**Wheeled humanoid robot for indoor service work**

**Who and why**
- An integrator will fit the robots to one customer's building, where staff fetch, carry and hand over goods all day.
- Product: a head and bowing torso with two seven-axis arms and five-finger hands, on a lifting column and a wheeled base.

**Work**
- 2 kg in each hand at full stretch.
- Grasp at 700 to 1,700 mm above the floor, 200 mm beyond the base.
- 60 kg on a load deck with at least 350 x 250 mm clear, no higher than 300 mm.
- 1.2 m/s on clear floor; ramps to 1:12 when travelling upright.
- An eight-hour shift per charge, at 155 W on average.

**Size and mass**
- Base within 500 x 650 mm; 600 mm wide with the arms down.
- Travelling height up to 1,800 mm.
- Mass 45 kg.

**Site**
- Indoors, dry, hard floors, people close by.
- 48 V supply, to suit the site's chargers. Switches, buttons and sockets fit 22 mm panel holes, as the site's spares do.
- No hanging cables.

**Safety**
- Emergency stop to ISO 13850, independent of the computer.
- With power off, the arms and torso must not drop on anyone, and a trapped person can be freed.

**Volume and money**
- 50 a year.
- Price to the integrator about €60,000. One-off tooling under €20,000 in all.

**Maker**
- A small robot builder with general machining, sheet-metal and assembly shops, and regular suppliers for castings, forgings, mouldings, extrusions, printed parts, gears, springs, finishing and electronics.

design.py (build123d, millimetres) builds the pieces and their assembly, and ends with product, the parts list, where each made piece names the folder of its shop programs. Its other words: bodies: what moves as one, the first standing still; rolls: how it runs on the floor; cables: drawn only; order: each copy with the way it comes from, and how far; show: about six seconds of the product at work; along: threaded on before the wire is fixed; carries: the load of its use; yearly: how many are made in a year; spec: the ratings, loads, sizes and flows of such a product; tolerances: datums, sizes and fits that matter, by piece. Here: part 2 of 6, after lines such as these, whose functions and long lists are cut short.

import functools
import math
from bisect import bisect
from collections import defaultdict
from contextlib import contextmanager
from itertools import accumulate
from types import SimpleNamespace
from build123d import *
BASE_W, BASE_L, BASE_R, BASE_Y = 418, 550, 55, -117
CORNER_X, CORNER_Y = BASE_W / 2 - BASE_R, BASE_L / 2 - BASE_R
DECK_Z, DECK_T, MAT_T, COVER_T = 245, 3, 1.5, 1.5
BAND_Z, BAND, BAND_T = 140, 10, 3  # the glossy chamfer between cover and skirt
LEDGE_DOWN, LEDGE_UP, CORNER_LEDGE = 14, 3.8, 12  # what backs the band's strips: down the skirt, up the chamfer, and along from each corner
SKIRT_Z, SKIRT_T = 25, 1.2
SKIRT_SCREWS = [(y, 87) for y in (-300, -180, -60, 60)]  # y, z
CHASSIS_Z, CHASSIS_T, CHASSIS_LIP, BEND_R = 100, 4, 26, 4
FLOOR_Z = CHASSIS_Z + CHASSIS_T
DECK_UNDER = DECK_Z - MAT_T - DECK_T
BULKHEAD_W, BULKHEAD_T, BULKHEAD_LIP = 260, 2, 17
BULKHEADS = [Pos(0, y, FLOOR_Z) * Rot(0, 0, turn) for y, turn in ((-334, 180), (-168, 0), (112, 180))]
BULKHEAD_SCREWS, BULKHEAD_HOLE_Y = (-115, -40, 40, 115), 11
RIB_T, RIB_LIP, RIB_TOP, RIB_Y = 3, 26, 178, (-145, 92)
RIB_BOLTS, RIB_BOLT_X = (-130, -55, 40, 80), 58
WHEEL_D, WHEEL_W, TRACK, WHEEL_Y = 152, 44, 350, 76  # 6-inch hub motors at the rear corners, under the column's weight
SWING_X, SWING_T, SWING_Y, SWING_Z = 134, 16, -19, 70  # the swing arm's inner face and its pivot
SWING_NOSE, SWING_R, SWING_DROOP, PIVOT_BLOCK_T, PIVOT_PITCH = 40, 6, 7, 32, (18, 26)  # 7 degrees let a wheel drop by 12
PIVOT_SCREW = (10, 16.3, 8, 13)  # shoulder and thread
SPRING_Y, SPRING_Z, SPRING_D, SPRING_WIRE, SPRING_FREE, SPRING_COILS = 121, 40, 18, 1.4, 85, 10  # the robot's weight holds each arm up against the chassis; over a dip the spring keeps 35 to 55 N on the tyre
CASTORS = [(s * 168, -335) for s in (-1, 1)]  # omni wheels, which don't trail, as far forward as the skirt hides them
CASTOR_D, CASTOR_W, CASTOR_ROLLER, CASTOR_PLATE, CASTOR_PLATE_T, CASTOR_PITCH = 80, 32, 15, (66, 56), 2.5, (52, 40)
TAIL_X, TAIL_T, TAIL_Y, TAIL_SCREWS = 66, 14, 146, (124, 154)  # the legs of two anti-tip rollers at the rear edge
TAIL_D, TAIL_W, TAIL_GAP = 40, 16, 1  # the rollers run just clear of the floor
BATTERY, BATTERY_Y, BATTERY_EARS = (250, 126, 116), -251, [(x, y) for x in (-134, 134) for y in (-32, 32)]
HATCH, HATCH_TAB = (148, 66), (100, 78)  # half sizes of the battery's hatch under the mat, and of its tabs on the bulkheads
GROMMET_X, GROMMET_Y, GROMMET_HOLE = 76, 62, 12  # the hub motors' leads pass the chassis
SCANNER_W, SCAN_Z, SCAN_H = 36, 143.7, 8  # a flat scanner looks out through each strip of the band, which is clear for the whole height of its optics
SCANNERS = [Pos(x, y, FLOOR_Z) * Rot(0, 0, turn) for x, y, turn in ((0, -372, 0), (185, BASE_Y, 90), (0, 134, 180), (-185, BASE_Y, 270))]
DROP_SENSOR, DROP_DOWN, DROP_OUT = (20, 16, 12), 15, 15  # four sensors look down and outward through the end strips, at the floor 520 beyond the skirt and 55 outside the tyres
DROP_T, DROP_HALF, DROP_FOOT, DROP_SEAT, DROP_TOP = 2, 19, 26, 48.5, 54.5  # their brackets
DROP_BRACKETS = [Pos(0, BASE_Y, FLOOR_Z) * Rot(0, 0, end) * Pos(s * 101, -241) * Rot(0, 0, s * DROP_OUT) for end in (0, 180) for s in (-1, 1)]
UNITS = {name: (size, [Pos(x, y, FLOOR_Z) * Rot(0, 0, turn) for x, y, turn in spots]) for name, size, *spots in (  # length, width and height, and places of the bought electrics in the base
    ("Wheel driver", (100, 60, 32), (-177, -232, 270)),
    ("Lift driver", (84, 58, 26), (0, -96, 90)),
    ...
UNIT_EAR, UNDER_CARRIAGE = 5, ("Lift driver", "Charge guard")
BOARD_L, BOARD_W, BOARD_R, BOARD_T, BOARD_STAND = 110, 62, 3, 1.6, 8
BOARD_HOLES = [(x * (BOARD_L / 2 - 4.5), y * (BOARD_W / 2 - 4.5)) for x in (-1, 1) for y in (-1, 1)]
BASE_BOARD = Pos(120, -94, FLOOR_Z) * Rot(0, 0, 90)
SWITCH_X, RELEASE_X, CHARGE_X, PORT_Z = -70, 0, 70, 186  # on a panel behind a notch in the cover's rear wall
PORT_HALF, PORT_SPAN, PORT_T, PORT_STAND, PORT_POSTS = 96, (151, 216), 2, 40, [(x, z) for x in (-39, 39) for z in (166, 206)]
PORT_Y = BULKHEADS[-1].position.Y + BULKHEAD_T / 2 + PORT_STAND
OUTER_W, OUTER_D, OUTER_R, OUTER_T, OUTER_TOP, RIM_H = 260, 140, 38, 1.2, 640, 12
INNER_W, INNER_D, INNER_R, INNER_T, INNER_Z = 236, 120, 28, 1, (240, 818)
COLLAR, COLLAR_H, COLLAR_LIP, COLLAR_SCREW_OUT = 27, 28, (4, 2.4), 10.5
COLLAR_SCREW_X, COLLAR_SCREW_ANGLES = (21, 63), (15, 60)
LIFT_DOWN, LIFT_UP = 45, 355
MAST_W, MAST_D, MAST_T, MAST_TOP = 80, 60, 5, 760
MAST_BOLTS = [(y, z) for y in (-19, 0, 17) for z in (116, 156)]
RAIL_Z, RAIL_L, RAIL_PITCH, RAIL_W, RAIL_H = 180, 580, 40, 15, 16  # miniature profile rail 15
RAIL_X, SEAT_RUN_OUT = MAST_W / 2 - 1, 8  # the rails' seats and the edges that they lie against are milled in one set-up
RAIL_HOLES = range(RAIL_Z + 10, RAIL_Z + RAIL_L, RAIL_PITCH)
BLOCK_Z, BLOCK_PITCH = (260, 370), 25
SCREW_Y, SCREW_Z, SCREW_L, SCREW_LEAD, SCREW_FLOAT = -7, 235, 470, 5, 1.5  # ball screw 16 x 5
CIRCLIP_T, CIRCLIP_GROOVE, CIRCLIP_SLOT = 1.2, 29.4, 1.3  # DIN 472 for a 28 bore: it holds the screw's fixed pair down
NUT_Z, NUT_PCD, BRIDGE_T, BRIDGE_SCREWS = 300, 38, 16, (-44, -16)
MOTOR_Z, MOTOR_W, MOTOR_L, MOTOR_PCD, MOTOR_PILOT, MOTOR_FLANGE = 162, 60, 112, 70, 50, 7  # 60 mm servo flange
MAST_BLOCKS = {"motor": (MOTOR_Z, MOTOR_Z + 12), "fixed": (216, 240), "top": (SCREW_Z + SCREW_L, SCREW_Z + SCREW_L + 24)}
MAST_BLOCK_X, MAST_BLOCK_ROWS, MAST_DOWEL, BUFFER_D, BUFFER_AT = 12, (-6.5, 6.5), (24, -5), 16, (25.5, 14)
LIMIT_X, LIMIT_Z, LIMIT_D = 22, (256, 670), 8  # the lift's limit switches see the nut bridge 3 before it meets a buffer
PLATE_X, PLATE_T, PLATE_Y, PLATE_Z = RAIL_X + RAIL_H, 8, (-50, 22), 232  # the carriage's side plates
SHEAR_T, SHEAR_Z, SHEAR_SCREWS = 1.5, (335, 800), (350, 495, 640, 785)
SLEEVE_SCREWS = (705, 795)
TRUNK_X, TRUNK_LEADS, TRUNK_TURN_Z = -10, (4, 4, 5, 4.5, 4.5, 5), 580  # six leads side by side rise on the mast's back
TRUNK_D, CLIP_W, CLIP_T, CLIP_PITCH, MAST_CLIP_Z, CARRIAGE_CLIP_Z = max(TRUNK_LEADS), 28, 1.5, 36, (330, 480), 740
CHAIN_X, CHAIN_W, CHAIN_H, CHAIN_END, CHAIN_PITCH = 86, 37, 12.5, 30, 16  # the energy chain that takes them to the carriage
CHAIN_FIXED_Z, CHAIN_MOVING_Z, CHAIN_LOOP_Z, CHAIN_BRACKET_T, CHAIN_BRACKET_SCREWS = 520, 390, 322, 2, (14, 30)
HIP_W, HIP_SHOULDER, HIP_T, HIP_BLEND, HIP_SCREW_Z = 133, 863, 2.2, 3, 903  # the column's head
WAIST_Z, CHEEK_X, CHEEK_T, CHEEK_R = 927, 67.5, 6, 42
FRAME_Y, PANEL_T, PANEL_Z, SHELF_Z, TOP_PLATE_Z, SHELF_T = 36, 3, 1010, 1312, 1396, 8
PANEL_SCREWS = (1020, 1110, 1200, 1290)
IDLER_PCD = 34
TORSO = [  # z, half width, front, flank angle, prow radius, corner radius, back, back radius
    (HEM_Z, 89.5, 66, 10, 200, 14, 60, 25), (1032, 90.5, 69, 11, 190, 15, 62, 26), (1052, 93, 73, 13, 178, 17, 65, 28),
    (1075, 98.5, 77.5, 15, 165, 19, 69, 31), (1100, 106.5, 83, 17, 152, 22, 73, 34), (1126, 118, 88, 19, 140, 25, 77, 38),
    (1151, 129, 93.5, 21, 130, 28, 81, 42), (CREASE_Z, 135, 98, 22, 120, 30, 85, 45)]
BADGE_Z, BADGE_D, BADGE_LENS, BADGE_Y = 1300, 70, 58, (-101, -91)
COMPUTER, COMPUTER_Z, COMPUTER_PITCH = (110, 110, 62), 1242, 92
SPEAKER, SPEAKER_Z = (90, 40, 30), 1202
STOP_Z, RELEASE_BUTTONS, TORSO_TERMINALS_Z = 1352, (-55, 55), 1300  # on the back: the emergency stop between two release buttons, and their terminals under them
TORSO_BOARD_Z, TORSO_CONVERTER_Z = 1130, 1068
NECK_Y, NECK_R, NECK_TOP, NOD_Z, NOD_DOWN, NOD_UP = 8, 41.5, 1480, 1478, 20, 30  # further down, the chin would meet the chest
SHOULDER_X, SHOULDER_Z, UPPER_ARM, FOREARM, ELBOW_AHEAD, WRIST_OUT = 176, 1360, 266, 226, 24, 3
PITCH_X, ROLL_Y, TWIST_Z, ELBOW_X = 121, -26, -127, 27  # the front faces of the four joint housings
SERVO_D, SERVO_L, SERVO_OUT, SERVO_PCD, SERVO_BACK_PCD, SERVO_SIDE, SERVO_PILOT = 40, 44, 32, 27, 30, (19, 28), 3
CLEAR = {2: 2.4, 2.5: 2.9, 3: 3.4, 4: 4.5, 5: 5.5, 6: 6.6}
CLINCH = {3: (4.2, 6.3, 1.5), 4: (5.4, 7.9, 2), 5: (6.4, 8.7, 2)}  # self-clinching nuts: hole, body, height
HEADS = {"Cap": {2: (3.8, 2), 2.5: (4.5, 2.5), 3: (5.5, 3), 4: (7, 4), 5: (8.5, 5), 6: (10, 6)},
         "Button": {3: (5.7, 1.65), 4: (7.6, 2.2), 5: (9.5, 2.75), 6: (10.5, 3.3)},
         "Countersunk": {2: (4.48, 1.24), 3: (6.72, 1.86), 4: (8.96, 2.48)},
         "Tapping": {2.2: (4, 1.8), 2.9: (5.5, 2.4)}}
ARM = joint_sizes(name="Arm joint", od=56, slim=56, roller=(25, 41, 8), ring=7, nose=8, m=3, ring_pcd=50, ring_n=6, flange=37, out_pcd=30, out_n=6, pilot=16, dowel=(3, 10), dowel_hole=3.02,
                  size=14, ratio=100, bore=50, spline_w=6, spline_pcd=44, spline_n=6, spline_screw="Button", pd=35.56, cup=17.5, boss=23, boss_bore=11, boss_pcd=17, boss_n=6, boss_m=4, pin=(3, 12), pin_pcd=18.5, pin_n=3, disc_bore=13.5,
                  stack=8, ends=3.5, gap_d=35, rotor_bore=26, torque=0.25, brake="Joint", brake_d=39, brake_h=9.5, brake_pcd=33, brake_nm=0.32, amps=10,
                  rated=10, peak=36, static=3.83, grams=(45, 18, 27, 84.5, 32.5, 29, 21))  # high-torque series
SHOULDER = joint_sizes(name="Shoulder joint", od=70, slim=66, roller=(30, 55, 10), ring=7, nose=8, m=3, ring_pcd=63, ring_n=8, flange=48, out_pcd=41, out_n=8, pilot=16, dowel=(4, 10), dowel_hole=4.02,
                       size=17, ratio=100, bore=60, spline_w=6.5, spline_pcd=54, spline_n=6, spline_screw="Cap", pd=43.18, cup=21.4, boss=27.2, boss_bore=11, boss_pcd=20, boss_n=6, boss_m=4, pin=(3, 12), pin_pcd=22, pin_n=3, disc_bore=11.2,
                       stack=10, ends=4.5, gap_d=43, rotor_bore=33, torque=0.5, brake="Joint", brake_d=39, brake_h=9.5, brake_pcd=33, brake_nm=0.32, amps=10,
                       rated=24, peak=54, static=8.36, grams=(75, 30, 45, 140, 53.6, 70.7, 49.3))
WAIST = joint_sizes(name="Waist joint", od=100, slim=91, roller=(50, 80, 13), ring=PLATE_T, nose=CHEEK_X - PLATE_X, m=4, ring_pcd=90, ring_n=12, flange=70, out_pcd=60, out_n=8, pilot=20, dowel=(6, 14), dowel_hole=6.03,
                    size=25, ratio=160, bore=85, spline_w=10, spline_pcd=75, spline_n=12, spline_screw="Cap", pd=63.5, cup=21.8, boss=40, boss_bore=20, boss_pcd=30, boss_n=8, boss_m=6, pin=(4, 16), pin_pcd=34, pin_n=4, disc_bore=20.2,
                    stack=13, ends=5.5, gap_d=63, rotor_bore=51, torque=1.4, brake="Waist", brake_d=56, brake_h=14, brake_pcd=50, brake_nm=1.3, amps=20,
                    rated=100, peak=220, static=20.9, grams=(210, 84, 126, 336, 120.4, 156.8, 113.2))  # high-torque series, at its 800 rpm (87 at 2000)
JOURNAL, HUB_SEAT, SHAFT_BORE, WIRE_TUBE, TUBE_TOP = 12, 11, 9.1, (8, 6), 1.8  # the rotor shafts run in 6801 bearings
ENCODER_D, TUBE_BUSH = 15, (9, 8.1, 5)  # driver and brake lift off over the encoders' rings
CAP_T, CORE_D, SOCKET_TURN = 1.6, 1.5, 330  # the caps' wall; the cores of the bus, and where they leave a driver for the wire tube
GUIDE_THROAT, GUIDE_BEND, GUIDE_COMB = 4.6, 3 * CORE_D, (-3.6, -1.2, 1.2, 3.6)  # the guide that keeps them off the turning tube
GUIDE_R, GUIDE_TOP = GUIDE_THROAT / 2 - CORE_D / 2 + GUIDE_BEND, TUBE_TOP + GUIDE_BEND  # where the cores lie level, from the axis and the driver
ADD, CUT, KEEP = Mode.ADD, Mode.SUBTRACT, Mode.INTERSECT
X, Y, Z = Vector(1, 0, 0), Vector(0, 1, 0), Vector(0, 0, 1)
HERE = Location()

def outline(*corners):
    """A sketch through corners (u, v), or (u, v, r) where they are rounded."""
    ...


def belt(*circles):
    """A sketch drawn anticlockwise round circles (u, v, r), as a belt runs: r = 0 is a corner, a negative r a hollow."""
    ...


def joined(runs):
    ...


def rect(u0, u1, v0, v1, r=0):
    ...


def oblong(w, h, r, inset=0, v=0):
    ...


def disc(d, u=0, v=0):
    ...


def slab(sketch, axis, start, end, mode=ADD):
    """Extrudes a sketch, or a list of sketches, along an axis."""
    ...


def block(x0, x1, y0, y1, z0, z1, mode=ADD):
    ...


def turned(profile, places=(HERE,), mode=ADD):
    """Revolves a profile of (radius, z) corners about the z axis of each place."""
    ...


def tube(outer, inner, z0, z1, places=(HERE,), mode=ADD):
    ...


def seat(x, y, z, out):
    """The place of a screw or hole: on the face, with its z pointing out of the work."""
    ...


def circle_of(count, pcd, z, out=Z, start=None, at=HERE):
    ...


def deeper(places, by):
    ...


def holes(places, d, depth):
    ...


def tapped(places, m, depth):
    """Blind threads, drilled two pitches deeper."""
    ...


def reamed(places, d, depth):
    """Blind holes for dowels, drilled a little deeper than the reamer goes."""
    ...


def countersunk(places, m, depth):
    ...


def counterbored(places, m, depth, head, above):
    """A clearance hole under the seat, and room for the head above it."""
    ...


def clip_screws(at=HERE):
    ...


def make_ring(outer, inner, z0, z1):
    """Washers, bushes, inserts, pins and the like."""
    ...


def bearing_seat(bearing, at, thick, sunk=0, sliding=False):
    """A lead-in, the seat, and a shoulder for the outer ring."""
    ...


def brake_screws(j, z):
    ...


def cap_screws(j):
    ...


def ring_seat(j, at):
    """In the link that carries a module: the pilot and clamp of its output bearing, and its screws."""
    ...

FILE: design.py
def make_joint_driver(j):
    """A ring board on three spacers, with a reader on each side of its bore. The output's ring only tells which turn the motor is in; the motor's gives the angle."""
    with BuildPart() as driver:
        tube(j.brake_d, ENCODER_D + 1.5, 0, 1.6)
        tube(5, 0, -2.5, 0, brake_screws(j, 0))
        holes(brake_screws(j, 1.6), 2.9, 4.6)
        for turn in (90, 210, SOCKET_TURN):
            slab(Rot(0, 0, turn) * rect(12, j.brake_d / 2 - 1.5, -6, 6), "z", 1.6, 7 if turn == SOCKET_TURN else 5)  # the power stage, and the keyed sockets of the bus
    return driver.part


def make_cable_guide():
    """It stands still over the end of the wire tube, with z = 0 on the driver's underside and x toward the socket. The cores are pressed into its comb, and run
    over its bell mouth into a throat narrower than the tube. Its three cups sit on the brake's screw heads, and the cap holds them down."""
    low, top, roof, bend = TUBE_TOP + 0.4, GUIDE_TOP - CORE_D / 2, ARM.z_cap - ARM.z_board - CAP_T - 0.1, GUIDE_BEND - CORE_D / 2
    heads, rim = [Rot(0, 0, -SOCKET_TURN) * at for at in brake_screws(ARM, 1.6 + HEADS["Cap"][2.5][1])], GUIDE_R + 3.5
    with BuildPart() as guide:
        turned([(GUIDE_THROAT / 2, low - 1), (rim, low - 1), (rim, top), (GUIDE_THROAT / 2, top, bend)])
        tube(2 * rim, 0, 0, low, mode=CUT)
        slab([belt((at.position.X / 2, at.position.Y / 2, 2), (at.position.X, at.position.Y, 2)) for at in heads], "z", heads[0].position.Z, top)
        turned([(0, 0), (2.5, 0), (2.5, -1.5), (2.7, -1.8), (3.5, -1.8), (3.5, roof - heads[0].position.Z), (0, roof - heads[0].position.Z)], heads)
        slab(rect(GUIDE_R + 0.5, rim, -5.6, 5.6) & disc(2 * rim), "z", top, roof)
        slab([rect(0, rim, y - CORE_D / 2, y + CORE_D / 2) for y in GUIDE_COMB], "z", top, roof, CUT)
    return guide.part


def make_joint_cap(j, drum_r=0):
    """drum_r: at the elbow it is one smooth drum of that radius, which sleeves the whole housing."""
    r, t, bore = drum_r or j.slim / 2, CAP_T, j.od / 2 + 0.15
    rim = [(bore, j.z_end), (bore, 0.2), (r, 0.2)] if drum_r else [(r, j.z_end)]
    with BuildPart() as cap:
        turned([(r - t, j.z_end), *rim, (r, j.z_cap, 8), (0, j.z_cap), (0, j.z_cap - t), (r - t, j.z_cap - t, 8 - t)])
        slab([rect(s * (j.cap_r - 2.6), s * (r - 1.2), -4.5, 4.5) for s in (-1, 1)], "z", j.z_end, j.z_end + 4)
        counterbored(cap_screws(j), 2.5, 4, 5.4, j.z_cap - j.z_end)
        slab(rect(-4, 4, j.brake_d / 2 - 5, r + 1), "z", j.z_end, j.z_end + 7 if drum_r else j.z_cap, CUT)  # cable way
    return cap.part


def make_wire_tube(j):
    (outer, inner), top = [d / 2 for d in WIRE_TUBE], j.z_board + TUBE_TOP
    with BuildPart() as wire_tube:
        turned([(inner + 0.4, -2), (outer, -2), (outer, top), (inner + 0.4, top), (inner, top - 0.4), (inner, -1.6)])
    return wire_tube.part


# ---------------------------------------------------------------- bought servo of forearms, wrists and neck: its back on z = 0, its output at z = SERVO_L
def servo_back_screws(thick, at=HERE):
    return circle_of(4, SERVO_BACK_PCD, -thick, -Z, at=at)


def servo_output_screws(count, thick, at=HERE):
    return circle_of(count, SERVO_PCD, SERVO_L + thick, start=0, at=at)


def servo_side_screws(r, at=HERE):
    return [at * seat(0, r, z, Y) for z in SERVO_SIDE]


def servo_back_seat(at, thick):
    tube(12, 0, -thick, 0, [at], CUT)
    holes(servo_back_screws(thick, at), CLEAR[3], thick)


def servo_output_seat(at, thick):
    tube(8, 0, SERVO_L, SERVO_L + thick, [at], CUT)
    holes(servo_output_screws(6, thick, at), CLEAR[2], thick)


def make_servo_case():
    with BuildPart() as case:
        turned([(2.5, -2), (5.98, -2), (5.98, 0), (SERVO_D / 2, 0), (SERVO_D / 2, SERVO_L - 3), (SERVO_OUT / 2 + 0.1, SERVO_L - 3), (SERVO_OUT / 2 + 0.1, SERVO_L - 9), (2.5, SERVO_L - 9)])
        holes(servo_back_screws(0) + servo_side_screws(SERVO_D / 2), 3, 7)
    return case.part


def make_servo_output():
    with BuildPart() as output:
        tube(SERVO_OUT, 5, SERVO_L - 8.9, SERVO_L)
        tube(7.96, 5, SERVO_L, SERVO_L + SERVO_PILOT)
        holes(servo_output_screws(12, 0), 2, 6.5)
    return output.part


# ---------------------------------------------------------------- base
SKIRT_W, SKIRT_L, SKIRT_R = BASE_W + 2 * BAND, BASE_L + 2 * BAND, BASE_R + BAND
CHASSIS_HALF = SKIRT_W / 2 - SKIRT_T
PIVOT_X = SWING_X - 0.2 - PIVOT_BLOCK_T / 2
AXLE = (WHEEL_Y - SWING_Y, WHEEL_D / 2 - SWING_Z)
TAIL_Z = TAIL_GAP + TAIL_D / 2
DROP_SENSOR_AT = Rot(90 + DROP_DOWN, 0, 0) * Pos(0, DROP_SEAT, DROP_T)  # on its bracket


def skirt_screws(s):
    return [seat(s * SKIRT_W / 2, y, z, X * s) for y, z in SKIRT_SCREWS]


def bulkhead_screws(top, at=HERE):
    y, z = (-BULKHEAD_HOLE_Y, DECK_UNDER + DECK_T - FLOOR_Z) if top else (BULKHEAD_HOLE_Y, BULKHEAD_T)
    return [at * Pos(x, y, z) for x in BULKHEAD_SCREWS]


def deck_screws(in_hatch):
    places = [p for at in BULKHEADS for p in bulkhead_screws(True, at)]
    return [p for p in places if in_hatch == (abs(p.position.X) < HATCH_TAB[0] and abs(p.position.Y - BATTERY_Y) < HATCH_TAB[1])]


def hatch_outline(grow):
    (x0, y0), (x1, y1) = [(x + grow, y + grow) for x, y in (HATCH, HATCH_TAB)]
    quarter = [(x0, y0), (x1, y0), (x1, y1)]
    half = quarter + [(-x, y) for x, y in quarter[::-1]]
    return outline(*[(s * x, BATTERY_Y + s * y, 3) for s in (1, -1) for x, y in half])


def rib_bolts(s):
    return [Pos(s * RIB_BOLT_X, y, FLOOR_Z + RIB_T) for y in RIB_BOLTS]


def mast_bolts(s):
    return [seat(s * (MAST_W / 2 + RIB_T), y, z, X * s) for y, z in MAST_BOLTS]


def pivot_block_screws(s):
    return [Pos(s * PIVOT_X + a * PIVOT_PITCH[0] / 2, SWING_Y + b * PIVOT_PITCH[1] / 2, FLOOR_Z) for a in (-1, 1) for b in (-1, 1)]


def castor_bolts(at=HERE):
    return [at * seat(a * CASTOR_PITCH[0] / 2, b * CASTOR_PITCH[1] / 2, -CASTOR_PLATE_T, -Z) for a in (-1, 1) for b in (-1, 1)]


def tail_leg_screws(s):
    return [Pos(s * (TAIL_X + TAIL_T / 2), y, FLOOR_Z) for y in TAIL_SCREWS]


def drop_bracket_screws(at=HERE):
    return [at * Pos(k * DROP_HALF / 2, 6 - DROP_FOOT, DROP_T) for k in (-1, 1)]


def spring_stud(s):
    return seat(s * (SWING_X + SWING_T / 2), SPRING_Y, CHASSIS_Z, -Z)


def unit_screws(size, at=HERE):
    return [at * Pos(k * (size[0] / 2 + UNIT_EAR), 0, 2) for k in (-1, 1)]


def battery_screws():
    return [Pos(x, BATTERY_Y + y, FLOOR_Z + 3) for x, y in BATTERY_EARS]


def port_posts(y):
    return [seat(x, y, z, Y) for x, z in PORT_POSTS]


def collar_screws():
    """Those of the front half, on the deck."""
    r, x0, y0 = OUTER_R + COLLAR_SCREW_OUT, OUTER_W / 2 - OUTER_R, OUTER_D / 2 - OUTER_R
    spots = [(x, -y0 - r) for x in COLLAR_SCREW_X] + [(x0 + r * math.sin(math.radians(a)), -y0 - r * math.cos(math.radians(a))) for a in COLLAR_SCREW_ANGLES]
    return [Pos(s * x, y, DECK_Z - MAT_T) for x, y in spots for s in (-1, 1)]


def make_chassis():
    w, t, z = CHASSIS_HALF, CHASSIS_T, FLOOR_Z
    inner, outer, rear = (TRACK - WHEEL_W - 3) / 2, (TRACK + WHEEL_W + 6) / 2, BASE_Y + CORNER_Y
    notch = [(inner, WHEEL_Y - 80, 4), (outer, WHEEL_Y - 80, 4), (outer, rear), (w, rear), (w, rear + SKIRT_R), (inner, rear + SKIRT_R)]
    units = [(size, at) for size, places in UNITS.values() for at in places] + [((SCANNER_W,), at) for at in SCANNERS]
    with BuildPart() as chassis:
        slab(outline((-w, z - CHASSIS_LIP), (t - w, z - CHASSIS_LIP), (t - w, z - t, BEND_R), (w - t, z - t, BEND_R), (w - t, z - CHASSIS_LIP), (w, z - CHASSIS_LIP), (w, z, BEND_R + t), (-w, z, BEND_R + t)),
             "y", BASE_Y - CORNER_Y, rear)
        slab(oblong(2 * w - 24, SKIRT_L - 8, SKIRT_R - 12, v=BASE_Y), "z", CHASSIS_Z, z)
        cutouts = [outline(*[(s * c[0], *c[1:]) for c in notch]) for s in (-1, 1)] + [rect(-32, 32, SCREW_Y - 32, SCREW_Y + 31.5, 3), rect(-100, -10, -300, -197, 12), rect(10, 100, -300, -197, 12)]
        slab(cutouts + [disc(GROMMET_HOLE, s * GROMMET_X, GROMMET_Y) for s in (-1, 1)], "z", CHASSIS_Z, z, CUT)
        holes(deeper([p for at in DROP_BRACKETS for p in drop_bracket_screws(at)], DROP_T), 3, t)
        holes(deeper(rib_bolts(1) + rib_bolts(-1), RIB_T) + deeper([p for x, y in CASTORS for p in castor_bolts(Pos(x, y, CHASSIS_Z))], CASTOR_PLATE_T), CLEAR[6], t)
        holes([p for s in (-1, 1) for p in pivot_block_screws(s) + tail_leg_screws(s)], CLEAR[5], t)
        holes([spring_stud(1), spring_stud(-1), *deeper(battery_screws(), 3)], CLINCH[5][0], t)
        holes([p for at in BULKHEADS for p in deeper(bulkhead_screws(False, at), BULKHEAD_T)] + deeper(skirt_screws(1) + skirt_screws(-1), SKIRT_T), 3, t)
        holes(deeper([p for size, at in units for p in unit_screws(size, at)], 2) + [BASE_BOARD * Pos(*p) for p in BOARD_HOLES], 3, t)
    return chassis.part


def make_bulkhead():
    t, h, lip = BULKHEAD_T, DECK_UNDER - FLOOR_Z, BULKHEAD_LIP
    with BuildPart() as bulkhead:
        slab(outline((lip, 0), (lip, t), (t / 2, t, t), (t / 2, h, 2 * t), (-lip, h), (-lip, h - t), (-t / 2, h - t, t), (-t / 2, 0, 2 * t)), "x", -BULKHEAD_W / 2, BULKHEAD_W / 2)
        slab([rect(x - 30, x + 30, 24, h - 24, 14) for x in (-78, 0, 78)], "y", -t, t, CUT)
        holes(bulkhead_screws(False), CLEAR[3], t)
        holes(deeper(bulkhead_screws(True), DECK_T) + [Pos(0, 0, -FLOOR_Z) * p for p in port_posts(t / 2)], CLINCH[3][0], t)
    return bulkhead.part


def make_rib():
    x, t = MAST_W / 2, RIB_T
    with BuildPart() as rib:
        slab(outline((x, RIB_TOP), (x, FLOOR_Z, BEND_R + t), (x + RIB_LIP, FLOOR_Z), (x + RIB_LIP, FLOOR_Z + t), (x + t, FLOOR_Z + t, BEND_R), (x + t, RIB_TOP)), "y", *RIB_Y)
        slab(outline((RIB_Y[0], FLOOR_Z), (RIB_Y[1], FLOOR_Z), (RIB_Y[1], FLOOR_Z + 28), (35, RIB_TOP, 8), (-35, RIB_TOP, 8), (RIB_Y[0], FLOOR_Z + 28)), "x", x, x + RIB_LIP, KEEP)
        holes(rib_bolts(1), CLEAR[6], t)
        holes(mast_bolts(1), CLEAR[5], t)
    return rib.part


def make_deck():
    with BuildPart() as deck:
        slab(oblong(BASE_W, BASE_L, BASE_R, COVER_T, BASE_Y) - oblong(INNER_W, INNER_D, INNER_R, -4) - hatch_outline(0), "z", DECK_UNDER, DECK_UNDER + DECK_T)
        countersunk(deck_screws(False), 3, DECK_T)
        holes([Rot(0, 0, turn) * p for turn in (0, 180) for p in collar_screws()], 3, DECK_T)
    return deck.part


def make_battery_hatch():
    with BuildPart() as hatch:
        slab(hatch_outline(-0.6) - disc(18, 0, BATTERY_Y), "z", DECK_UNDER, DECK_UNDER + DECK_T)
        countersunk(deck_screws(True), 3, DECK_T)
    return hatch.part


def make_deck_mat():
    with BuildPart() as mat:
        slab(oblong(BASE_W, BASE_L, BASE_R, COVER_T + 0.3, BASE_Y) - oblong(OUTER_W, OUTER_D, OUTER_R, -COLLAR - 0.5), "z", DECK_Z - MAT_T, DECK_Z)
    return mat.part


def make_base_cover():
    with BuildPart() as cover:
        slab(oblong(BASE_W, BASE_L, BASE_R, 0, BASE_Y) - oblong(BASE_W, BASE_L, BASE_R, COVER_T, BASE_Y), "z", BAND_Z + BAND, DECK_Z)
        slab(rect(6 - PORT_HALF, PORT_HALF - 6, BAND_Z, PORT_SPAN[1] - 3, 6), "y", BASE_Y, BASE_Y + BASE_L, CUT)  # open below, so that the cover lifts off past the switches
    return cover.part


def make_port_panel():
    with BuildPart() as panel:
        slab(rect(-PORT_HALF, PORT_HALF, *PORT_SPAN, 4) - [disc(22.3, x, PORT_Z) for x in (SWITCH_X, RELEASE_X, CHARGE_X)], "y", PORT_Y, PORT_Y + PORT_T)
        holes(port_posts(PORT_Y + PORT_T), CLEAR[3], PORT_T)
    return panel.part


def make_skirt():
    with BuildPart() as skirt:
        slab(oblong(SKIRT_W, SKIRT_L, SKIRT_R, 0, BASE_Y) - oblong(SKIRT_W, SKIRT_L, SKIRT_R, SKIRT_T, BASE_Y), "z", SKIRT_Z, BAND_Z)
        holes(skirt_screws(1) + skirt_screws(-1), 4, SKIRT_T)  # wide holes for M3
    return skirt.part


def make_band_corner():
    """A quarter of the chamfer about the z axis, with a lip inside the skirt and a ledge behind each strip."""
    back, lip = BAND_T * 2 ** 0.5, SKIRT_R - SKIRT_T - 0.1
    with BuildPart() as corner:
        revolve(Plane.XZ * outline((SKIRT_R, 0), (BASE_R + 0.2, BAND - 0.2), (BASE_R - back - 3, BAND - 0.2), (lip - 6, -3), (lip - 6, -12), (lip, -12), (lip, 0)), Axis.Z, 90)
        ledge = outline((SKIRT_R - back, 0), (BASE_R - back + 0.2, BAND - 0.2), (BASE_R - back - 3, BAND - 0.2), (lip - 6, -3), (lip - 6, -12), (SKIRT_R - back, -12))
        slab(ledge, "x", -CORNER_LEDGE, 0)
        slab(ledge, "y", -CORNER_LEDGE, 0)
    return corner.part


def make_band_strip(length):
    """About the skirt's top edge, y up the chamfer."""
    with BuildPart() as strip:
        block(-length / 2 + 0.2, length / 2 - 0.2, 0.9, 13.9, -BAND_T, 0)
    return strip.part


LEDGE_KNEE = SKIRT_T - BAND_T * 2 ** 0.5  # where the strips' underside meets the skirt


def make_band_ledge(length):
    """About the skirt's top edge, y inward. With the skirt's edge it makes the V in which a strip is bonded, and it ends below the scanners' optics."""
    t, run, w = SKIRT_T, LEDGE_UP / 2 ** 0.5, length / 2 - CORNER_LEDGE - 0.5
    y, z = t + run, LEDGE_KNEE + run
    with BuildPart() as ledge:
        slab(outline((t, -LEDGE_DOWN), (2 * t, -LEDGE_DOWN), (2 * t, LEDGE_KNEE - t * math.tan(math.pi / 8), t), (y + t / 2 ** 0.5, z - t / 2 ** 0.5), (y, z), (t, LEDGE_KNEE, 2 * t)), "x", -w, w)
    return ledge.part


def make_swing_arm():
    """About its pivot, from which it trails. The pad over the axle bears on the chassis, so the tail can't sink; the nose meets the chassis when the wheel has dropped."""
    y, z, r, droop = SPRING_Y - SWING_Y, SPRING_Z - SWING_Z, SWING_R, math.radians(SWING_DROOP)
    top = CHASSIS_Z - SWING_Z - r
    nose = (-SWING_NOSE, (top - SWING_NOSE * math.sin(droop)) / math.cos(droop), r)
    with BuildPart() as arm:
        slab(belt((0, 0, 12), (AXLE[0] - 20, -31, -20), (y - 26, z - 6, 6), (y + 11, z - 12, 0), (y + 11, z, 0), (y - 16, z + 4.5, -4.5), (AXLE[0] + 8, top, r), (AXLE[0] - 8, top, r), (-4, 24, -12), nose),
             "x", -SWING_T / 2, SWING_T / 2)
        slab([disc(12), belt((AXLE[0] - 2, AXLE[1], 6), (AXLE[0] + 2, AXLE[1], 6))], "x", -SWING_T / 2, SWING_T / 2, CUT)
        tapped([Pos(0, y, z)], 5, 7.5)
    return arm.part


def make_tail_leg():
    """About its roller's axle, which may be screwed into either face."""
    h, (y0, y1) = CHASSIS_Z - TAIL_Z, [y - TAIL_Y for y in TAIL_SCREWS]
    with BuildPart() as leg:
        slab(belt((0, 0, 10), (y1 + 7, h - 18, 0), (y1 + 7, h, 0), (y0 - 7, h, 0), (y0 - 7, h - 18, 0)), "x", -TAIL_T / 2, TAIL_T / 2)
        holes([seat(TAIL_T / 2, 0, 0, X)], PIVOT_SCREW[2], TAIL_T)
        tapped([Pos(0, y, h) for y in (y0, y1)], 5, 12)
    return leg.part


def make_tail_roller():
    bore, r, w = PIVOT_SCREW[0] / 2 + 0.05, TAIL_D / 2, TAIL_W / 2
    with BuildPart() as roller:
        turned([(bore, -w), (9, -w), (10, 1 - w), (r, 1 - w, 3), (r, w - 1, 3), (10, w - 1), (9, w), (bore, w)])
    return roller.part


def make_pivot_block():
    h = CHASSIS_Z - SWING_Z
    with BuildPart() as bracket:
        slab(belt((0, 0, 11), (20, h - 16, 0), (20, h, 0), (-20, h, 0), (-20, h - 16, 0)), "x", -PIVOT_BLOCK_T / 2, PIVOT_BLOCK_T / 2)
        tapped([seat(PIVOT_BLOCK_T / 2, 0, 0, X)], 8, 16)
        tapped([Pos(-PIVOT_X, -SWING_Y, h - FLOOR_Z) * p for p in pivot_block_screws(1)], 5, 12)
    return bracket.part


def make_wheel_spring():
    return make_ring(SPRING_D, SPRING_D - 2 * SPRING_WIRE, 0, CHASSIS_Z - SPRING_Z)


def make_hub_stator():
    """Along z, from the swing arm's outer face; the leads leave through the axle."""
    with BuildPart() as stator:
        slab(belt((0, -2, 5.95), (0, 2, 5.95)), "z", 0.5 - SWING_T, 0)
        tube(12, 0, -SWING_T - 14, 0)
        tube(22, 0, 0, 12)
        tube(112, 0, 12, 36)
        tube(6.5, 0, -SWING_T - 14, 10, mode=CUT)
    return stator.part


def make_hub_wheel():
    z0, r = TRACK / 2 - WHEEL_W / 2 - SWING_X - SWING_T, WHEEL_D / 2
    z1 = z0 + WHEEL_W
    with BuildPart() as wheel:
        turned([(11.1, z0), (r, z0, 10), (r, z1, 10), (r - 16, z1), (r - 18, z1 - 3), (0, z1 - 3), (0, 36.5), (56.5, 36.5), (56.5, 11.5), (11.1, 11.5)])
    return wheel.part


def make_castor_fork():
    axle, t, half = CASTOR_D / 2 - CHASSIS_Z, CASTOR_PLATE_T, CASTOR_W / 2 + 1
    with BuildPart() as fork:
        slab(oblong(*CASTOR_PLATE, 6), "z", -t, 0)
        holes(castor_bolts(), CLEAR[6], t)
        for s in (-1, 1):
            slab(belt((-22, -t, 0), (0, axle, 10), (22, -t, 0)), "x", s * half, s * (half + t))
        slab(disc(8, 0, axle), "x", -half - t - 2, half + t + 2)
    return fork.part


def make_castor_wheel():
    """An omni wheel: two staggered rows of five barrel rollers, which are drawn fast on their hub"""
    r, w, d = CASTOR_D / 2, CASTOR_W / 2, CASTOR_ROLLER
    with BuildPart() as wheel:
        for z, start in ((d / 2 - w, 0), (w - d / 2, 36)):
            for turn in range(start - 23, 337, 72):
                revolve(Rot(0, 0, turn) * (Plane.XZ * disc(d, r - d / 2, z)), Axis.Z, 46)
        tube(2 * (r - d) + 6, 8.1, 2 - w, w - 2)
        tube(18, 8.1, -w - 0.8, w + 0.8)
    return wheel.part


def make_battery():
    l, w, h = BATTERY
    with BuildPart() as pack:
        slab(oblong(l, w, 8), "z", 0, h)
        slab(oblong(l + 34, 84, 6), "z", 0, 3)
        holes([Pos(x, y, 3) for x, y in BATTERY_EARS], CLEAR[5], 3)
        block(56, 100, 43, w / 2, h - 28, h, CUT)  # for its sockets and the 40 A fuse
    return pack.part


def make_unit(size):
    """A bought driver, relay or converter: a ribbed case with two ears and a row of terminals."""
    l, w, h = size
    with BuildPart() as unit:
        slab(oblong(l + 4 * UNIT_EAR, w, 3), "z", 0, 2)
        block(-l / 2, l / 2, -w / 2, w / 2, 2, h)
        block(-l / 2, l / 2, w / 2 - 10, w / 2, h - 8, h, CUT)
        slab([rect(-l / 2, l / 2, y, y + 2.5) for y in range(3 - w // 2, w // 2 - 14, 5)], "z", h - 4, h, CUT)
        holes(unit_screws(size), CLEAR[3], 2)
    return unit.part


def make_scanner():
    low, high = (SCAN_Z + k * SCAN_H / 2 - FLOOR_Z for k in (-1, 1))
    with BuildPart() as scanner:
        slab(oblong(SCANNER_W + 4 * UNIT_EAR, SCANNER_W - 6, 3), "z", 0, 2)
        slab(oblong(SCANNER_W, SCANNER_W, 5), "z", 0, low)
        tube(SCANNER_W - 3, 0, low, high)  # the optics
        block(SCANNER_W / 2, SCANNER_W / 2 + 8, 6, 13, 2, 8)  # socket
        holes(unit_screws((SCANNER_W,)), CLEAR[3], 2)
    return scanner.part


def make_sensor(size, lens):
    """A sensor in a box with two ears; it looks away from its seat."""
    l, w, h = size
    with BuildPart() as sensor:
        slab(oblong(l + 4 * UNIT_EAR, 10, 3), "z", 0, 2)
        slab(oblong(l, w, 3), "z", 0, h)
        holes([Pos(0, 0, h)], lens, 1)
        holes(unit_screws(size), CLEAR[3], 2)
    return sensor.part


def make_drop_bracket():
    """About the corner of its bend. Its upright leans over the foot, toward -y, by the angle at which the sensor looks down."""
    t, lean = DROP_T, math.radians(DROP_DOWN)
    y, z = -DROP_TOP * math.sin(lean), DROP_TOP * math.cos(lean)
    with BuildPart() as bracket:
        slab(outline((-DROP_FOOT, 0), (0, 0, 2 * t), (y, z), (y - t * math.cos(lean), z - t * math.sin(lean)), (-t * math.tan(math.pi / 4 + lean / 2), t, t), (-DROP_FOOT, t)), "x", -DROP_HALF, DROP_HALF)
        holes(drop_bracket_screws(), CLEAR[3], t)
        holes(deeper(unit_screws(DROP_SENSOR, DROP_SENSOR_AT), 2), CLINCH[3][0], t)
    return bracket.part


def make_panel_part(head, high, deep):
    """A switch or socket for a 22 mm panel hole, its collar on z = 0."""
    with BuildPart() as part:
        turned([(0, -deep), (10, -deep), (10, -13), (11, -13), (11, 0), (14.5, 0), (14.5, high / 3), (head / 2, high / 3 + 1), (head / 2, high, 2), (0, high)])
    return part.part


def make_board():
    with BuildPart() as board:
        slab(oblong(BOARD_L, BOARD_W, BOARD_R), "z", 0, BOARD_T)
        holes([Pos(x, y, BOARD_T) for x, y in BOARD_HOLES], 3.2, BOARD_T)
    return board.part


# ---------------------------------------------------------------- column
WAIST_AT = Location(Plane((PLATE_X, 0, WAIST_Z), x_dir=-Z, z_dir=-X))
CLOCKED = Rot(0, 0, 90)  # turns an output so that its dowel lies clear of the link's cable way, where left and right can share it
MAST_IN = MAST_W / 2 - MAST_T
BUFFERS = (NUT_Z - LIFT_DOWN - MAST_BLOCKS["fixed"][1], MAST_BLOCKS["top"][0] - NUT_Z - BRIDGE_T - LIFT_UP)
WEB_Y = MAST_D / 2 - MAST_T
PLATE_MID = PLATE_X + PLATE_T / 2


def rail_screws(s):
    return [seat(s * (RAIL_X + 5.5), 0, z, X * s) for z in RAIL_HOLES]


def carriage_screws(s):
    return [seat(s * (PLATE_X + PLATE_T), a * BLOCK_PITCH / 2, z + b * BLOCK_PITCH / 2, X * s) for z in BLOCK_Z for a in (-1, 1) for b in (-1, 1)]


def mast_block_screws(which):
    return [seat(s * MAST_BLOCK_X, MAST_D / 2, sum(MAST_BLOCKS[which]) / 2 + z, Y) for s in (-1, 1) for z in ((0,) if which == "motor" else MAST_BLOCK_ROWS)]


def mast_dowels(which):
    """They take the screw's thrust and the buffers' blows. Mast and block are reamed together, and the mast's holes then opened to a slip fit."""
    return [seat(s * MAST_DOWEL[0], MAST_D / 2, sum(MAST_BLOCKS[which]) / 2 + MAST_DOWEL[1], Y) for s in (-1, 1)]


def limit_switches():
    return [seat(LIMIT_X, MAST_D / 2, z, Y) for z in LIMIT_Z]


def motor_screws():
    return circle_of(4, MOTOR_PCD, MOTOR_Z - MOTOR_FLANGE, -Z, at=Pos(0, SCREW_Y, 0))


def nut_screws():
    return circle_of(4, NUT_PCD, NUT_Z - 10, -Z, at=Pos(0, SCREW_Y, 0))

def bridge_screws(s):
    return [seat(s * (PLATE_X + PLATE_T), y, NUT_Z + BRIDGE_T / 2, X * s) for y in BRIDGE_SCREWS]


def shear_screws():
    return [seat(s * PLATE_MID, PLATE_Y[0] - SHEAR_T, z, -Y) for s in (-1, 1) for z in SHEAR_SCREWS]


def sleeve_screws():
    return [seat(s * PLATE_MID, INNER_D / 2, z, Y) for s in (-1, 1) for z in SLEEVE_SCREWS]


def hip_screws(way):
    return [seat(s * PLATE_MID, way * (INNER_D / 2 - 3), HIP_SCREW_Z, Y * way) for s in (-1, 1)]


def facing_back(x, y, z):
    return Location(Plane((x, y, z), x_dir=X, z_dir=Y))


def mast_clips():
    return [facing_back(TRUNK_X, MAST_D / 2, z) for z in MAST_CLIP_Z]


CARRIAGE_CLIP, CHAIN_MOVING = (facing_back(CHAIN_X, PLATE_Y[0], z) for z in (CARRIAGE_CLIP_Z, CHAIN_MOVING_Z))
CHAIN_FIXED = facing_back(CHAIN_X, MAST_D / 2 + CHAIN_BRACKET_T, CHAIN_FIXED_Z)


def chain_screws(depth, at=HERE):
    return [at * seat(k * CHAIN_PITCH / 2, 0, -depth, -Z) for k in (-1, 1)]


def chain_bracket_screws():
    return [seat(x, MAST_D / 2 + CHAIN_BRACKET_T, CHAIN_FIXED_Z, Y) for x in CHAIN_BRACKET_SCREWS]


def make_mast():
    with BuildPart() as mast:
        slab(rect(-MAST_W / 2, MAST_W / 2, -MAST_D / 2, MAST_D / 2) - rect(-MAST_IN, MAST_IN, -MAST_D, WEB_Y), "z", FLOOR_Z, MAST_TOP)
        slab([belt(*[(s * (RAIL_X + SEAT_RUN_OUT), z, SEAT_RUN_OUT) for z in (RAIL_Z, MAST_TOP + 10)]) for s in (-1, 1)], "y", -MAST_D / 2, RAIL_W / 2, CUT)
        holes(deeper(rail_screws(1) + rail_screws(-1), 5.5) + deeper([p for at in mast_clips() for p in clip_screws(at)], CLIP_T) + deeper(chain_bracket_screws(), CHAIN_BRACKET_T), 3, MAST_T)
        holes(deeper(mast_bolts(1) + mast_bolts(-1), RIB_T), 5, MAST_T)
        holes(mast_block_screws("motor"), CLEAR[4], MAST_T)
        holes(mast_block_screws("fixed") + mast_block_screws("top"), CLEAR[5], MAST_T)
        holes(mast_dowels("fixed") + mast_dowels("top"), 5.02, MAST_T)
        holes(limit_switches(), LIMIT_D, MAST_T)
    return mast.part


def make_limit_switch():
    """From the mast's back; its face is flush with the web's inside."""
    return make_ring(LIMIT_D, 0, -MAST_T, 13)


def make_chain_bracket():
    with BuildPart() as bracket:
        slab(rect(CHAIN_BRACKET_SCREWS[0] - 7, CHAIN_X + CHAIN_W / 2, CHAIN_FIXED_Z - CHAIN_END / 2, CHAIN_FIXED_Z + CHAIN_END / 2, 3), "y", MAST_D / 2, MAST_D / 2 + CHAIN_BRACKET_T)
        holes(chain_bracket_screws() + chain_screws(CHAIN_BRACKET_T, CHAIN_FIXED), CLEAR[3], CHAIN_BRACKET_T)
    return bracket.part


def make_chain_end():
    """The end link of the energy chain, on z = 0; the leads run through it along y."""
    with BuildPart() as end:
        slab(rect(-CHAIN_W / 2, CHAIN_W / 2, 0, CHAIN_H, 1) - rect(3.5 - CHAIN_W / 2, CHAIN_W / 2 - 3.5, 3.5, CHAIN_H - 1.2), "y", -CHAIN_END / 2, CHAIN_END / 2)
        holes(chain_screws(0), 3, 3.5)
    return end.part


def rail_section(play):
    w = RAIL_W / 2 + play
    half = [(w, 0), (w, 4.5), (w - 1.2, 5.8), (w - 1.2, 6.8), (w, 8), (w, 10 + play)]
    return outline(*[(x, y) for y, x in half], *[(x, -y) for y, x in half[::-1]])


def make_rail():
    """Its seat on x = 0."""
    with BuildPart() as rail:
        slab(rail_section(0), "z", RAIL_Z, RAIL_Z + RAIL_L)
        counterbored([seat(5.5, 0, z, X) for z in RAIL_HOLES], 3, 5.5, 6, 5)
    return rail.part


def make_rail_carriage():
    with BuildPart() as carriage:
        block(4, RAIL_H, -16, 16, -21.7, 21.7)
        block(4, RAIL_H - 0.6, -15.6, 15.6, -29.4, 29.4)
        slab(rail_section(0.05), "z", -30, 30, CUT)
        holes([seat(RAIL_H, a * BLOCK_PITCH / 2, b * BLOCK_PITCH / 2, X) for a in (-1, 1) for b in (-1, 1)], 3, 5)
    return carriage.part


def mast_block(which, front):
    w = MAST_IN - 1
    slab(outline((-w, SCREW_Y - front, 4), (w, SCREW_Y - front, 4), (w, WEB_Y, 2), (-w, WEB_Y, 2)), "z", *MAST_BLOCKS[which])
    if which == "motor":
        tapped(deeper(mast_block_screws(which), MAST_T), 4, 8)
    else:
        tapped(deeper(mast_block_screws(which), MAST_T), 5, 12.5)
        reamed(deeper(mast_dowels(which), MAST_T), 4.98, 11.5)


def make_motor_plate():
    z0, z1 = MAST_BLOCKS["motor"]
    with BuildPart() as plate:
        mast_block("motor", MOTOR_W / 2)
        tube(MOTOR_PILOT, 0, z0, z0 + 3.5, [Pos(0, SCREW_Y)], CUT)
        tube(32, 0, z0, z1, [Pos(0, SCREW_Y)], CUT)
        holes(deeper(motor_screws(), MOTOR_FLANGE), 4, z1 - z0)
    return plate.part


def make_fixed_bearing_block():
    """The pair lies between a shoulder, which bears the carriage's weight, and a circlip, which takes the screw's pull."""
    z0, z1 = MAST_BLOCKS["fixed"]
    with BuildPart() as housing:
        mast_block("fixed", 20)
        bearing_seat("7001", Pos(0, SCREW_Y, z1), z1 - z0, z1 - SCREW_Z)
        tube(CIRCLIP_GROOVE, 0, SCREW_Z, SCREW_Z + CIRCLIP_SLOT, [Pos(0, SCREW_Y)], CUT)
        tapped([Pos(*BUFFER_AT, z1)], 4, 9.5)
    return housing.part


def make_top_bearing_block():
    """The screw's top bearing slides in its seat, clear of the floor: only the fixed pair takes thrust."""
    z0, z1 = MAST_BLOCKS["top"]
    with BuildPart() as housing:
        mast_block("top", 19)
        bearing_seat("6000", seat(0, SCREW_Y, z0, -Z), z1 - z0, SCREW_FLOAT, sliding=True)
        tapped([seat(BUFFER_AT[0], SCREW_Y, z0, -Z)], 4, 9.5)
    return housing.part


def make_buffer(high):
    with BuildPart() as buffer:
        turned([(0, -8), (2, -8), (2, 0), (BUFFER_D / 2, 0), (BUFFER_D / 2, high, 2), (0, high)])
    return buffer.part


def make_lift_motor():
    with BuildPart() as motor:
        slab(oblong(MOTOR_W, MOTOR_W, 5), "z", -MOTOR_L, 0)
        tube(MOTOR_PILOT - 0.03, 0, 0, 3)
        tube(11.2, 0, -20, 3, mode=CUT)
        slab([Rot(0, 0, turn) * rect(19.5, MOTOR_W, 19.5, MOTOR_W, 4) for turn in range(0, 360, 90)], "z", -MOTOR_L, -MOTOR_FLANGE, CUT)  # room for its screws
        holes(circle_of(4, MOTOR_PCD, 0), CLEAR[4], MOTOR_FLANGE)
    return motor.part


def coupling_screws():
    return [seat(9, -3, z, -Y) for z in (5.5, 24.5)]


def make_coupling():
    with BuildPart() as coupling:
        turned([(5.5, 0), (12.5, 0), (12.5, 30), (5, 30), (5, 15), (5.5, 15)])
        tube(25, 19, 11, 19, mode=CUT)
        for z in (0, 18):
            block(0, 13, -0.5, 0.5, z, z + 12, CUT)
        counterbored(coupling_screws(), 3, 3, 5.8, 12)
        holes(coupling_screws(), 3, 14)
    return coupling.part


def make_ball_screw():
    with BuildPart() as screw:
        turned([(0, -41), (5, -41), (5, -26), (6, -26), (6, 0), (7.5, 0), (8, 0.5), (8, SCREW_L - 0.5), (7.5, SCREW_L), (5, SCREW_L), (5, SCREW_L + 11), (0, SCREW_L + 11)])
    return screw.part


def make_ball_nut():
    with BuildPart() as nut:
        slab(disc(48) & rect(-24, 24, -20, 20), "z", -10, 0)
        tube(27.97, 0, 0, 40)
        tube(16.2, 0, -10, 40, mode=CUT)
        holes(circle_of(4, NUT_PCD, 0), 5.5, 10)
    return nut.part


def make_nut_bridge():
    """Its two wings reach round the mast's flanges to the carriage plates."""
    y0, y1, y2, x, wing = PLATE_Y[0], -MAST_D / 2 - 3, BRIDGE_SCREWS[1] + 6, MAST_IN - 2, MAST_W / 2 + 2
    with BuildPart() as bridge:
        slab(outline((-PLATE_X, y0), (PLATE_X, y0), (PLATE_X, y2), (wing, y2, 2), (wing, y1, 4.4), (x, y1, 4.4), (x, WEB_Y - 2, 3), (4, WEB_Y - 2, 10), (-24, 12, 8),
                     (-24, y1, 6), (-wing, y1, 6), (-wing, y2, 2), (-PLATE_X, y2)), "z", NUT_Z, NUT_Z + BRIDGE_T)
        tube(28, 0, NUT_Z, NUT_Z + BRIDGE_T, [Pos(0, SCREW_Y)], CUT)
        holes(deeper(nut_screws(), 10), 5, BRIDGE_T)
        tapped(deeper(bridge_screws(1) + bridge_screws(-1), PLATE_T), 4, 10)
    return bridge.part


def make_carriage_plate(s):
    """s = 1 carries the waist joint, s = -1 its idler bearing."""
    (y0, y1), back, r = PLATE_Y, INNER_D / 2 - INNER_T, WAIST.od / 2 + 1
    with BuildPart() as plate:
        slab(outline((y0, PLATE_Z + 50, 20), (-20, PLATE_Z, 6), (y1, PLATE_Z, 6), (y1, SLEEVE_SCREWS[0] - 70, 40), (back, SLEEVE_SCREWS[0] - 12, 4), (back, SLEEVE_SCREWS[1] + 12, 4),
                     (r, SLEEVE_SCREWS[1] + 22, 10), (r, WAIST_Z + r, r), (-r, WAIST_Z + r, r), (-r, HIP_SCREW_Z - 20, 20), (y0, HIP_SCREW_Z - 40, 20)), "x", s * PLATE_X, s * (PLATE_X + PLATE_T))
        windows = [rect(y0 + 15, y1 - 13, z, z + 66, 12) for z in (402, 482, 562)] + [rect(y0 + 15, y1 - 6, 642, 705, 12), rect(y0 + 15, back - 18, 719, 786, 12), rect(y0 + 15, r - 15, 800, 862, 12)]
        slab(windows, "x", s * PLATE_X, s * (PLATE_X + PLATE_T), CUT)
        holes(carriage_screws(s), CLEAR[3], PLATE_T)
        holes(bridge_screws(s), CLEAR[4], PLATE_T)
        edge = deeper(shear_screws(), SHEAR_T) + deeper(sleeve_screws(), INNER_T) + deeper(hip_screws(1) + hip_screws(-1), INNER_D / 2 - 3 - r)
        tapped([p for p in edge if p.position.X * s > 0], 3, 8.5)
        if s > 0:
            ring_seat(WAIST, WAIST_AT)
        else:
            bearing_seat("6804", seat(-PLATE_X, 0, WAIST_Z, X), PLATE_T)
    return plate.part


def make_shear_panel():
    """Its two ears carry the energy chain's moving end and the clip above it."""
    w, reach, (z0, z1) = PLATE_X + PLATE_T, CHAIN_X + CLIP_PITCH / 2 + 4, SHEAR_Z
    ears = [corner for z in (CHAIN_MOVING_Z, CARRIAGE_CLIP_Z) for corner in ((w, z - 28, 5), (reach, z - 15, 4), (reach, z + 15, 4), (w, z + 28, 5))]
    with BuildPart() as panel:
        slab(outline((-w, z0, 5), (w, z0, 5), *ears, (w, z1, 5), (-w, z1, 5)), "y", PLATE_Y[0] - SHEAR_T, PLATE_Y[0])
        slab([disc(70, 0, z) for z in range(z0 + 52, z1 - 40, 90)], "y", PLATE_Y[0] - SHEAR_T, PLATE_Y[0], CUT)
        holes(shear_screws() + chain_screws(SHEAR_T, CHAIN_MOVING) + deeper(clip_screws(CARRIAGE_CLIP), CLIP_T), CLEAR[3], SHEAR_T)
    return panel.part


def make_inner_sleeve():
    with BuildPart() as sleeve:
        slab(oblong(INNER_W, INNER_D, INNER_R) - oblong(INNER_W, INNER_D, INNER_R, INNER_T), "z", *INNER_Z)
        holes(sleeve_screws(), CLEAR[3], INNER_T)
    return sleeve.part


def make_outer_sleeve():
    with BuildPart() as sleeve:
        slab(oblong(OUTER_W, OUTER_D, OUTER_R) - oblong(OUTER_W, OUTER_D, OUTER_R, OUTER_T), "z", DECK_Z - MAT_T, OUTER_TOP - RIM_H)
    return sleeve.part


def make_sleeve_rim():
    z = OUTER_TOP - RIM_H
    with BuildPart() as rim:
        slab(oblong(OUTER_W, OUTER_D, OUTER_R), "z", z, OUTER_TOP)
        fillet(rim.edges().group_by(Axis.Z)[-1], 7.5)
        slab(oblong(OUTER_W, OUTER_D, OUTER_R, OUTER_T + 0.1), "z", z - 12, z)
        slab(oblong(INNER_W, INNER_D, INNER_R, -2), "z", z - 12, OUTER_TOP, CUT)
    return rim.part


COLLAR_ON_BED = Rot(0, 65, 0)  # each half leans in the powder bed


def make_collar():
    z, r, x0, y0 = DECK_Z - MAT_T, OUTER_R, OUTER_W / 2 - OUTER_R, OUTER_D / 2 - OUTER_R
    foot, lip = r + COLLAR - COLLAR_LIP[0], z + COLLAR_LIP[1]
    section = joined([[Vector(r + 0.1, z)], [Vector(r + COLLAR, z)], [Vector(r + COLLAR, lip)], [Vector(foot, lip)],
                      [Vector(foot, z + 4), Vector(r + 9, z + 12), Vector(r + 1.6, z + COLLAR_H)], [Vector(r + 0.1, z + COLLAR_H)]])
    with BuildPart() as quarter:
        side = Plane.XZ * section
        extrude(Pos(x0, -y0) * side, amount=y0 - 0.15, dir=Y)
        revolve(Pos(x0, -y0) * Rot(0, 0, -90) * side, Axis((x0, -y0, 0), Z), 90)
        extrude(Pos(0, -y0) * Rot(0, 0, -90) * side, amount=x0, dir=X)
        mirror(about=Plane.YZ)
        counterbored(deeper(collar_screws(), -3), 4, 3, 7.8, COLLAR_H)  # wide holes for M3
    with BuildPart() as collar:
        add(COLLAR_ON_BED * quarter.part)
    return collar.part


def column_head_body(inset):
    w, r, z0 = HIP_W / 2 - inset, INNER_D / 2 - inset, INNER_Z[1] + 0.5 - inset
    with BuildPart() as hip:
        slab(oblong(INNER_W, INNER_D, INNER_R, inset), "z", z0, WAIST_Z + r - 4)
        half = [(INNER_W / 2 + 1, z0), (INNER_W / 2 + 1, HIP_SHOULDER - inset), (w + 22 - inset / 2, HIP_SHOULDER - inset, 28 + inset), (w, HIP_SHOULDER + 19 - inset / 2, 6 + inset), (w, WAIST_Z + r + 1)]
        slab(outline(*half, *[(-c[0], *c[1:]) for c in half[::-1]]), "y", -r - 1, r + 1, KEEP)
        slab(outline((-r, z0), (r, z0), (r, WAIST_Z + r, r), (-r, WAIST_Z + r, r)), "x", -INNER_W, INNER_W, KEEP)
        fillet([edge for edge in hip.edges() if abs(edge.center().X) > w - 1 and abs(edge.center().Y) > 1 and edge.bounding_box().min.Z > HIP_SHOULDER - inset - 1], HIP_BLEND - inset)
    return hip.part


def make_column_head(way):
    """way: -1 the front half, 1 the back."""
    with BuildPart() as half:
        add(column_head_body(0))
        add(column_head_body(HIP_T), mode=CUT)
        y0, y1 = way * (WAIST.od / 2 + 1), way * (INNER_D / 2 - 1)
        slab([rect(s * (PLATE_X - 2), s * (HIP_W / 2 - 1), HIP_SCREW_Z - 6, HIP_SCREW_Z + 6) for s in (-1, 1)], "y", y0, y1)
        counterbored(hip_screws(way), 3, 6, 6.4, 4)
        slab(disc(WAIST.flange + 2, 0, WAIST_Z), "x", 0, INNER_W, CUT)
        slab(disc(28, 0, WAIST_Z), "x", -INNER_W, 0, CUT)
        slab(rect(-24, 24, -44, -12, 6), "z", WAIST_Z, WAIST_Z + INNER_D, CUT)  # the trunk cable's way
        block(-INNER_W, INNER_W, way * 0.1, -way * INNER_D, 0, 2 * WAIST_Z, CUT)
    return half.part


# ---------------------------------------------------------------- torso
PITCH_AT = Location(Plane((PITCH_X, 0, SHOULDER_Z), x_dir=Y, z_dir=-X))
YAW_AT = Pos(0, NECK_Y, TOP_PLATE_Z + SHELF_T)
NOD_AT = Location(Plane((-SERVO_L / 2, NECK_Y, NOD_Z), x_dir=Z, z_dir=X))
CHEEK_MID, PANEL_Y = CHEEK_X + CHEEK_T / 2, FRAME_Y + PANEL_T
COMPUTER_AT, SPEAKER_AT = seat(0, FRAME_Y, COMPUTER_Z, -Y), Location(Plane((0, -PANEL_Y, SPEAKER_Z), x_dir=X, z_dir=-Y))
TORSO_BOARD = Location(Plane((0, -FRAME_Y, TORSO_BOARD_Z), x_dir=-X, z_dir=Y))
LIDAR_AT = Location(Plane((0, -PANEL_Y, BADGE_Z), x_dir=X, z_dir=-Y))
TORSO_CONVERTER = Location(Plane((0, -FRAME_Y, TORSO_CONVERTER_Z), x_dir=X, z_dir=Y))
TORSO_TERMINALS = Location(Plane((0, PANEL_Y, TORSO_TERMINALS_Z), x_dir=-X, z_dir=Y))
CHEST_BACK = TORSO[-1][6]


def idler_screws(x):
    return circle_of(4, IDLER_PCD, 0, at=seat(x, 0, WAIST_Z, X * math.copysign(1, x)))


def panel_screws(way):
    return [seat(s * CHEEK_MID, way * PANEL_Y, z, Y * way) for s in (-1, 1) for z in PANEL_SCREWS]


def shelf_screws(s):
    return [Pos(s * CHEEK_MID, y, SHELF_Z + SHELF_T - 3.2) for y in (-26, 0, 26)]


def shoulder_plate_screws(s):
    return [seat(s * (PITCH_X + SHOULDER.ring), y, z + SHELF_T / 2, X * s) for y in (-26, 26) for z in (SHELF_Z, TOP_PLATE_Z)]
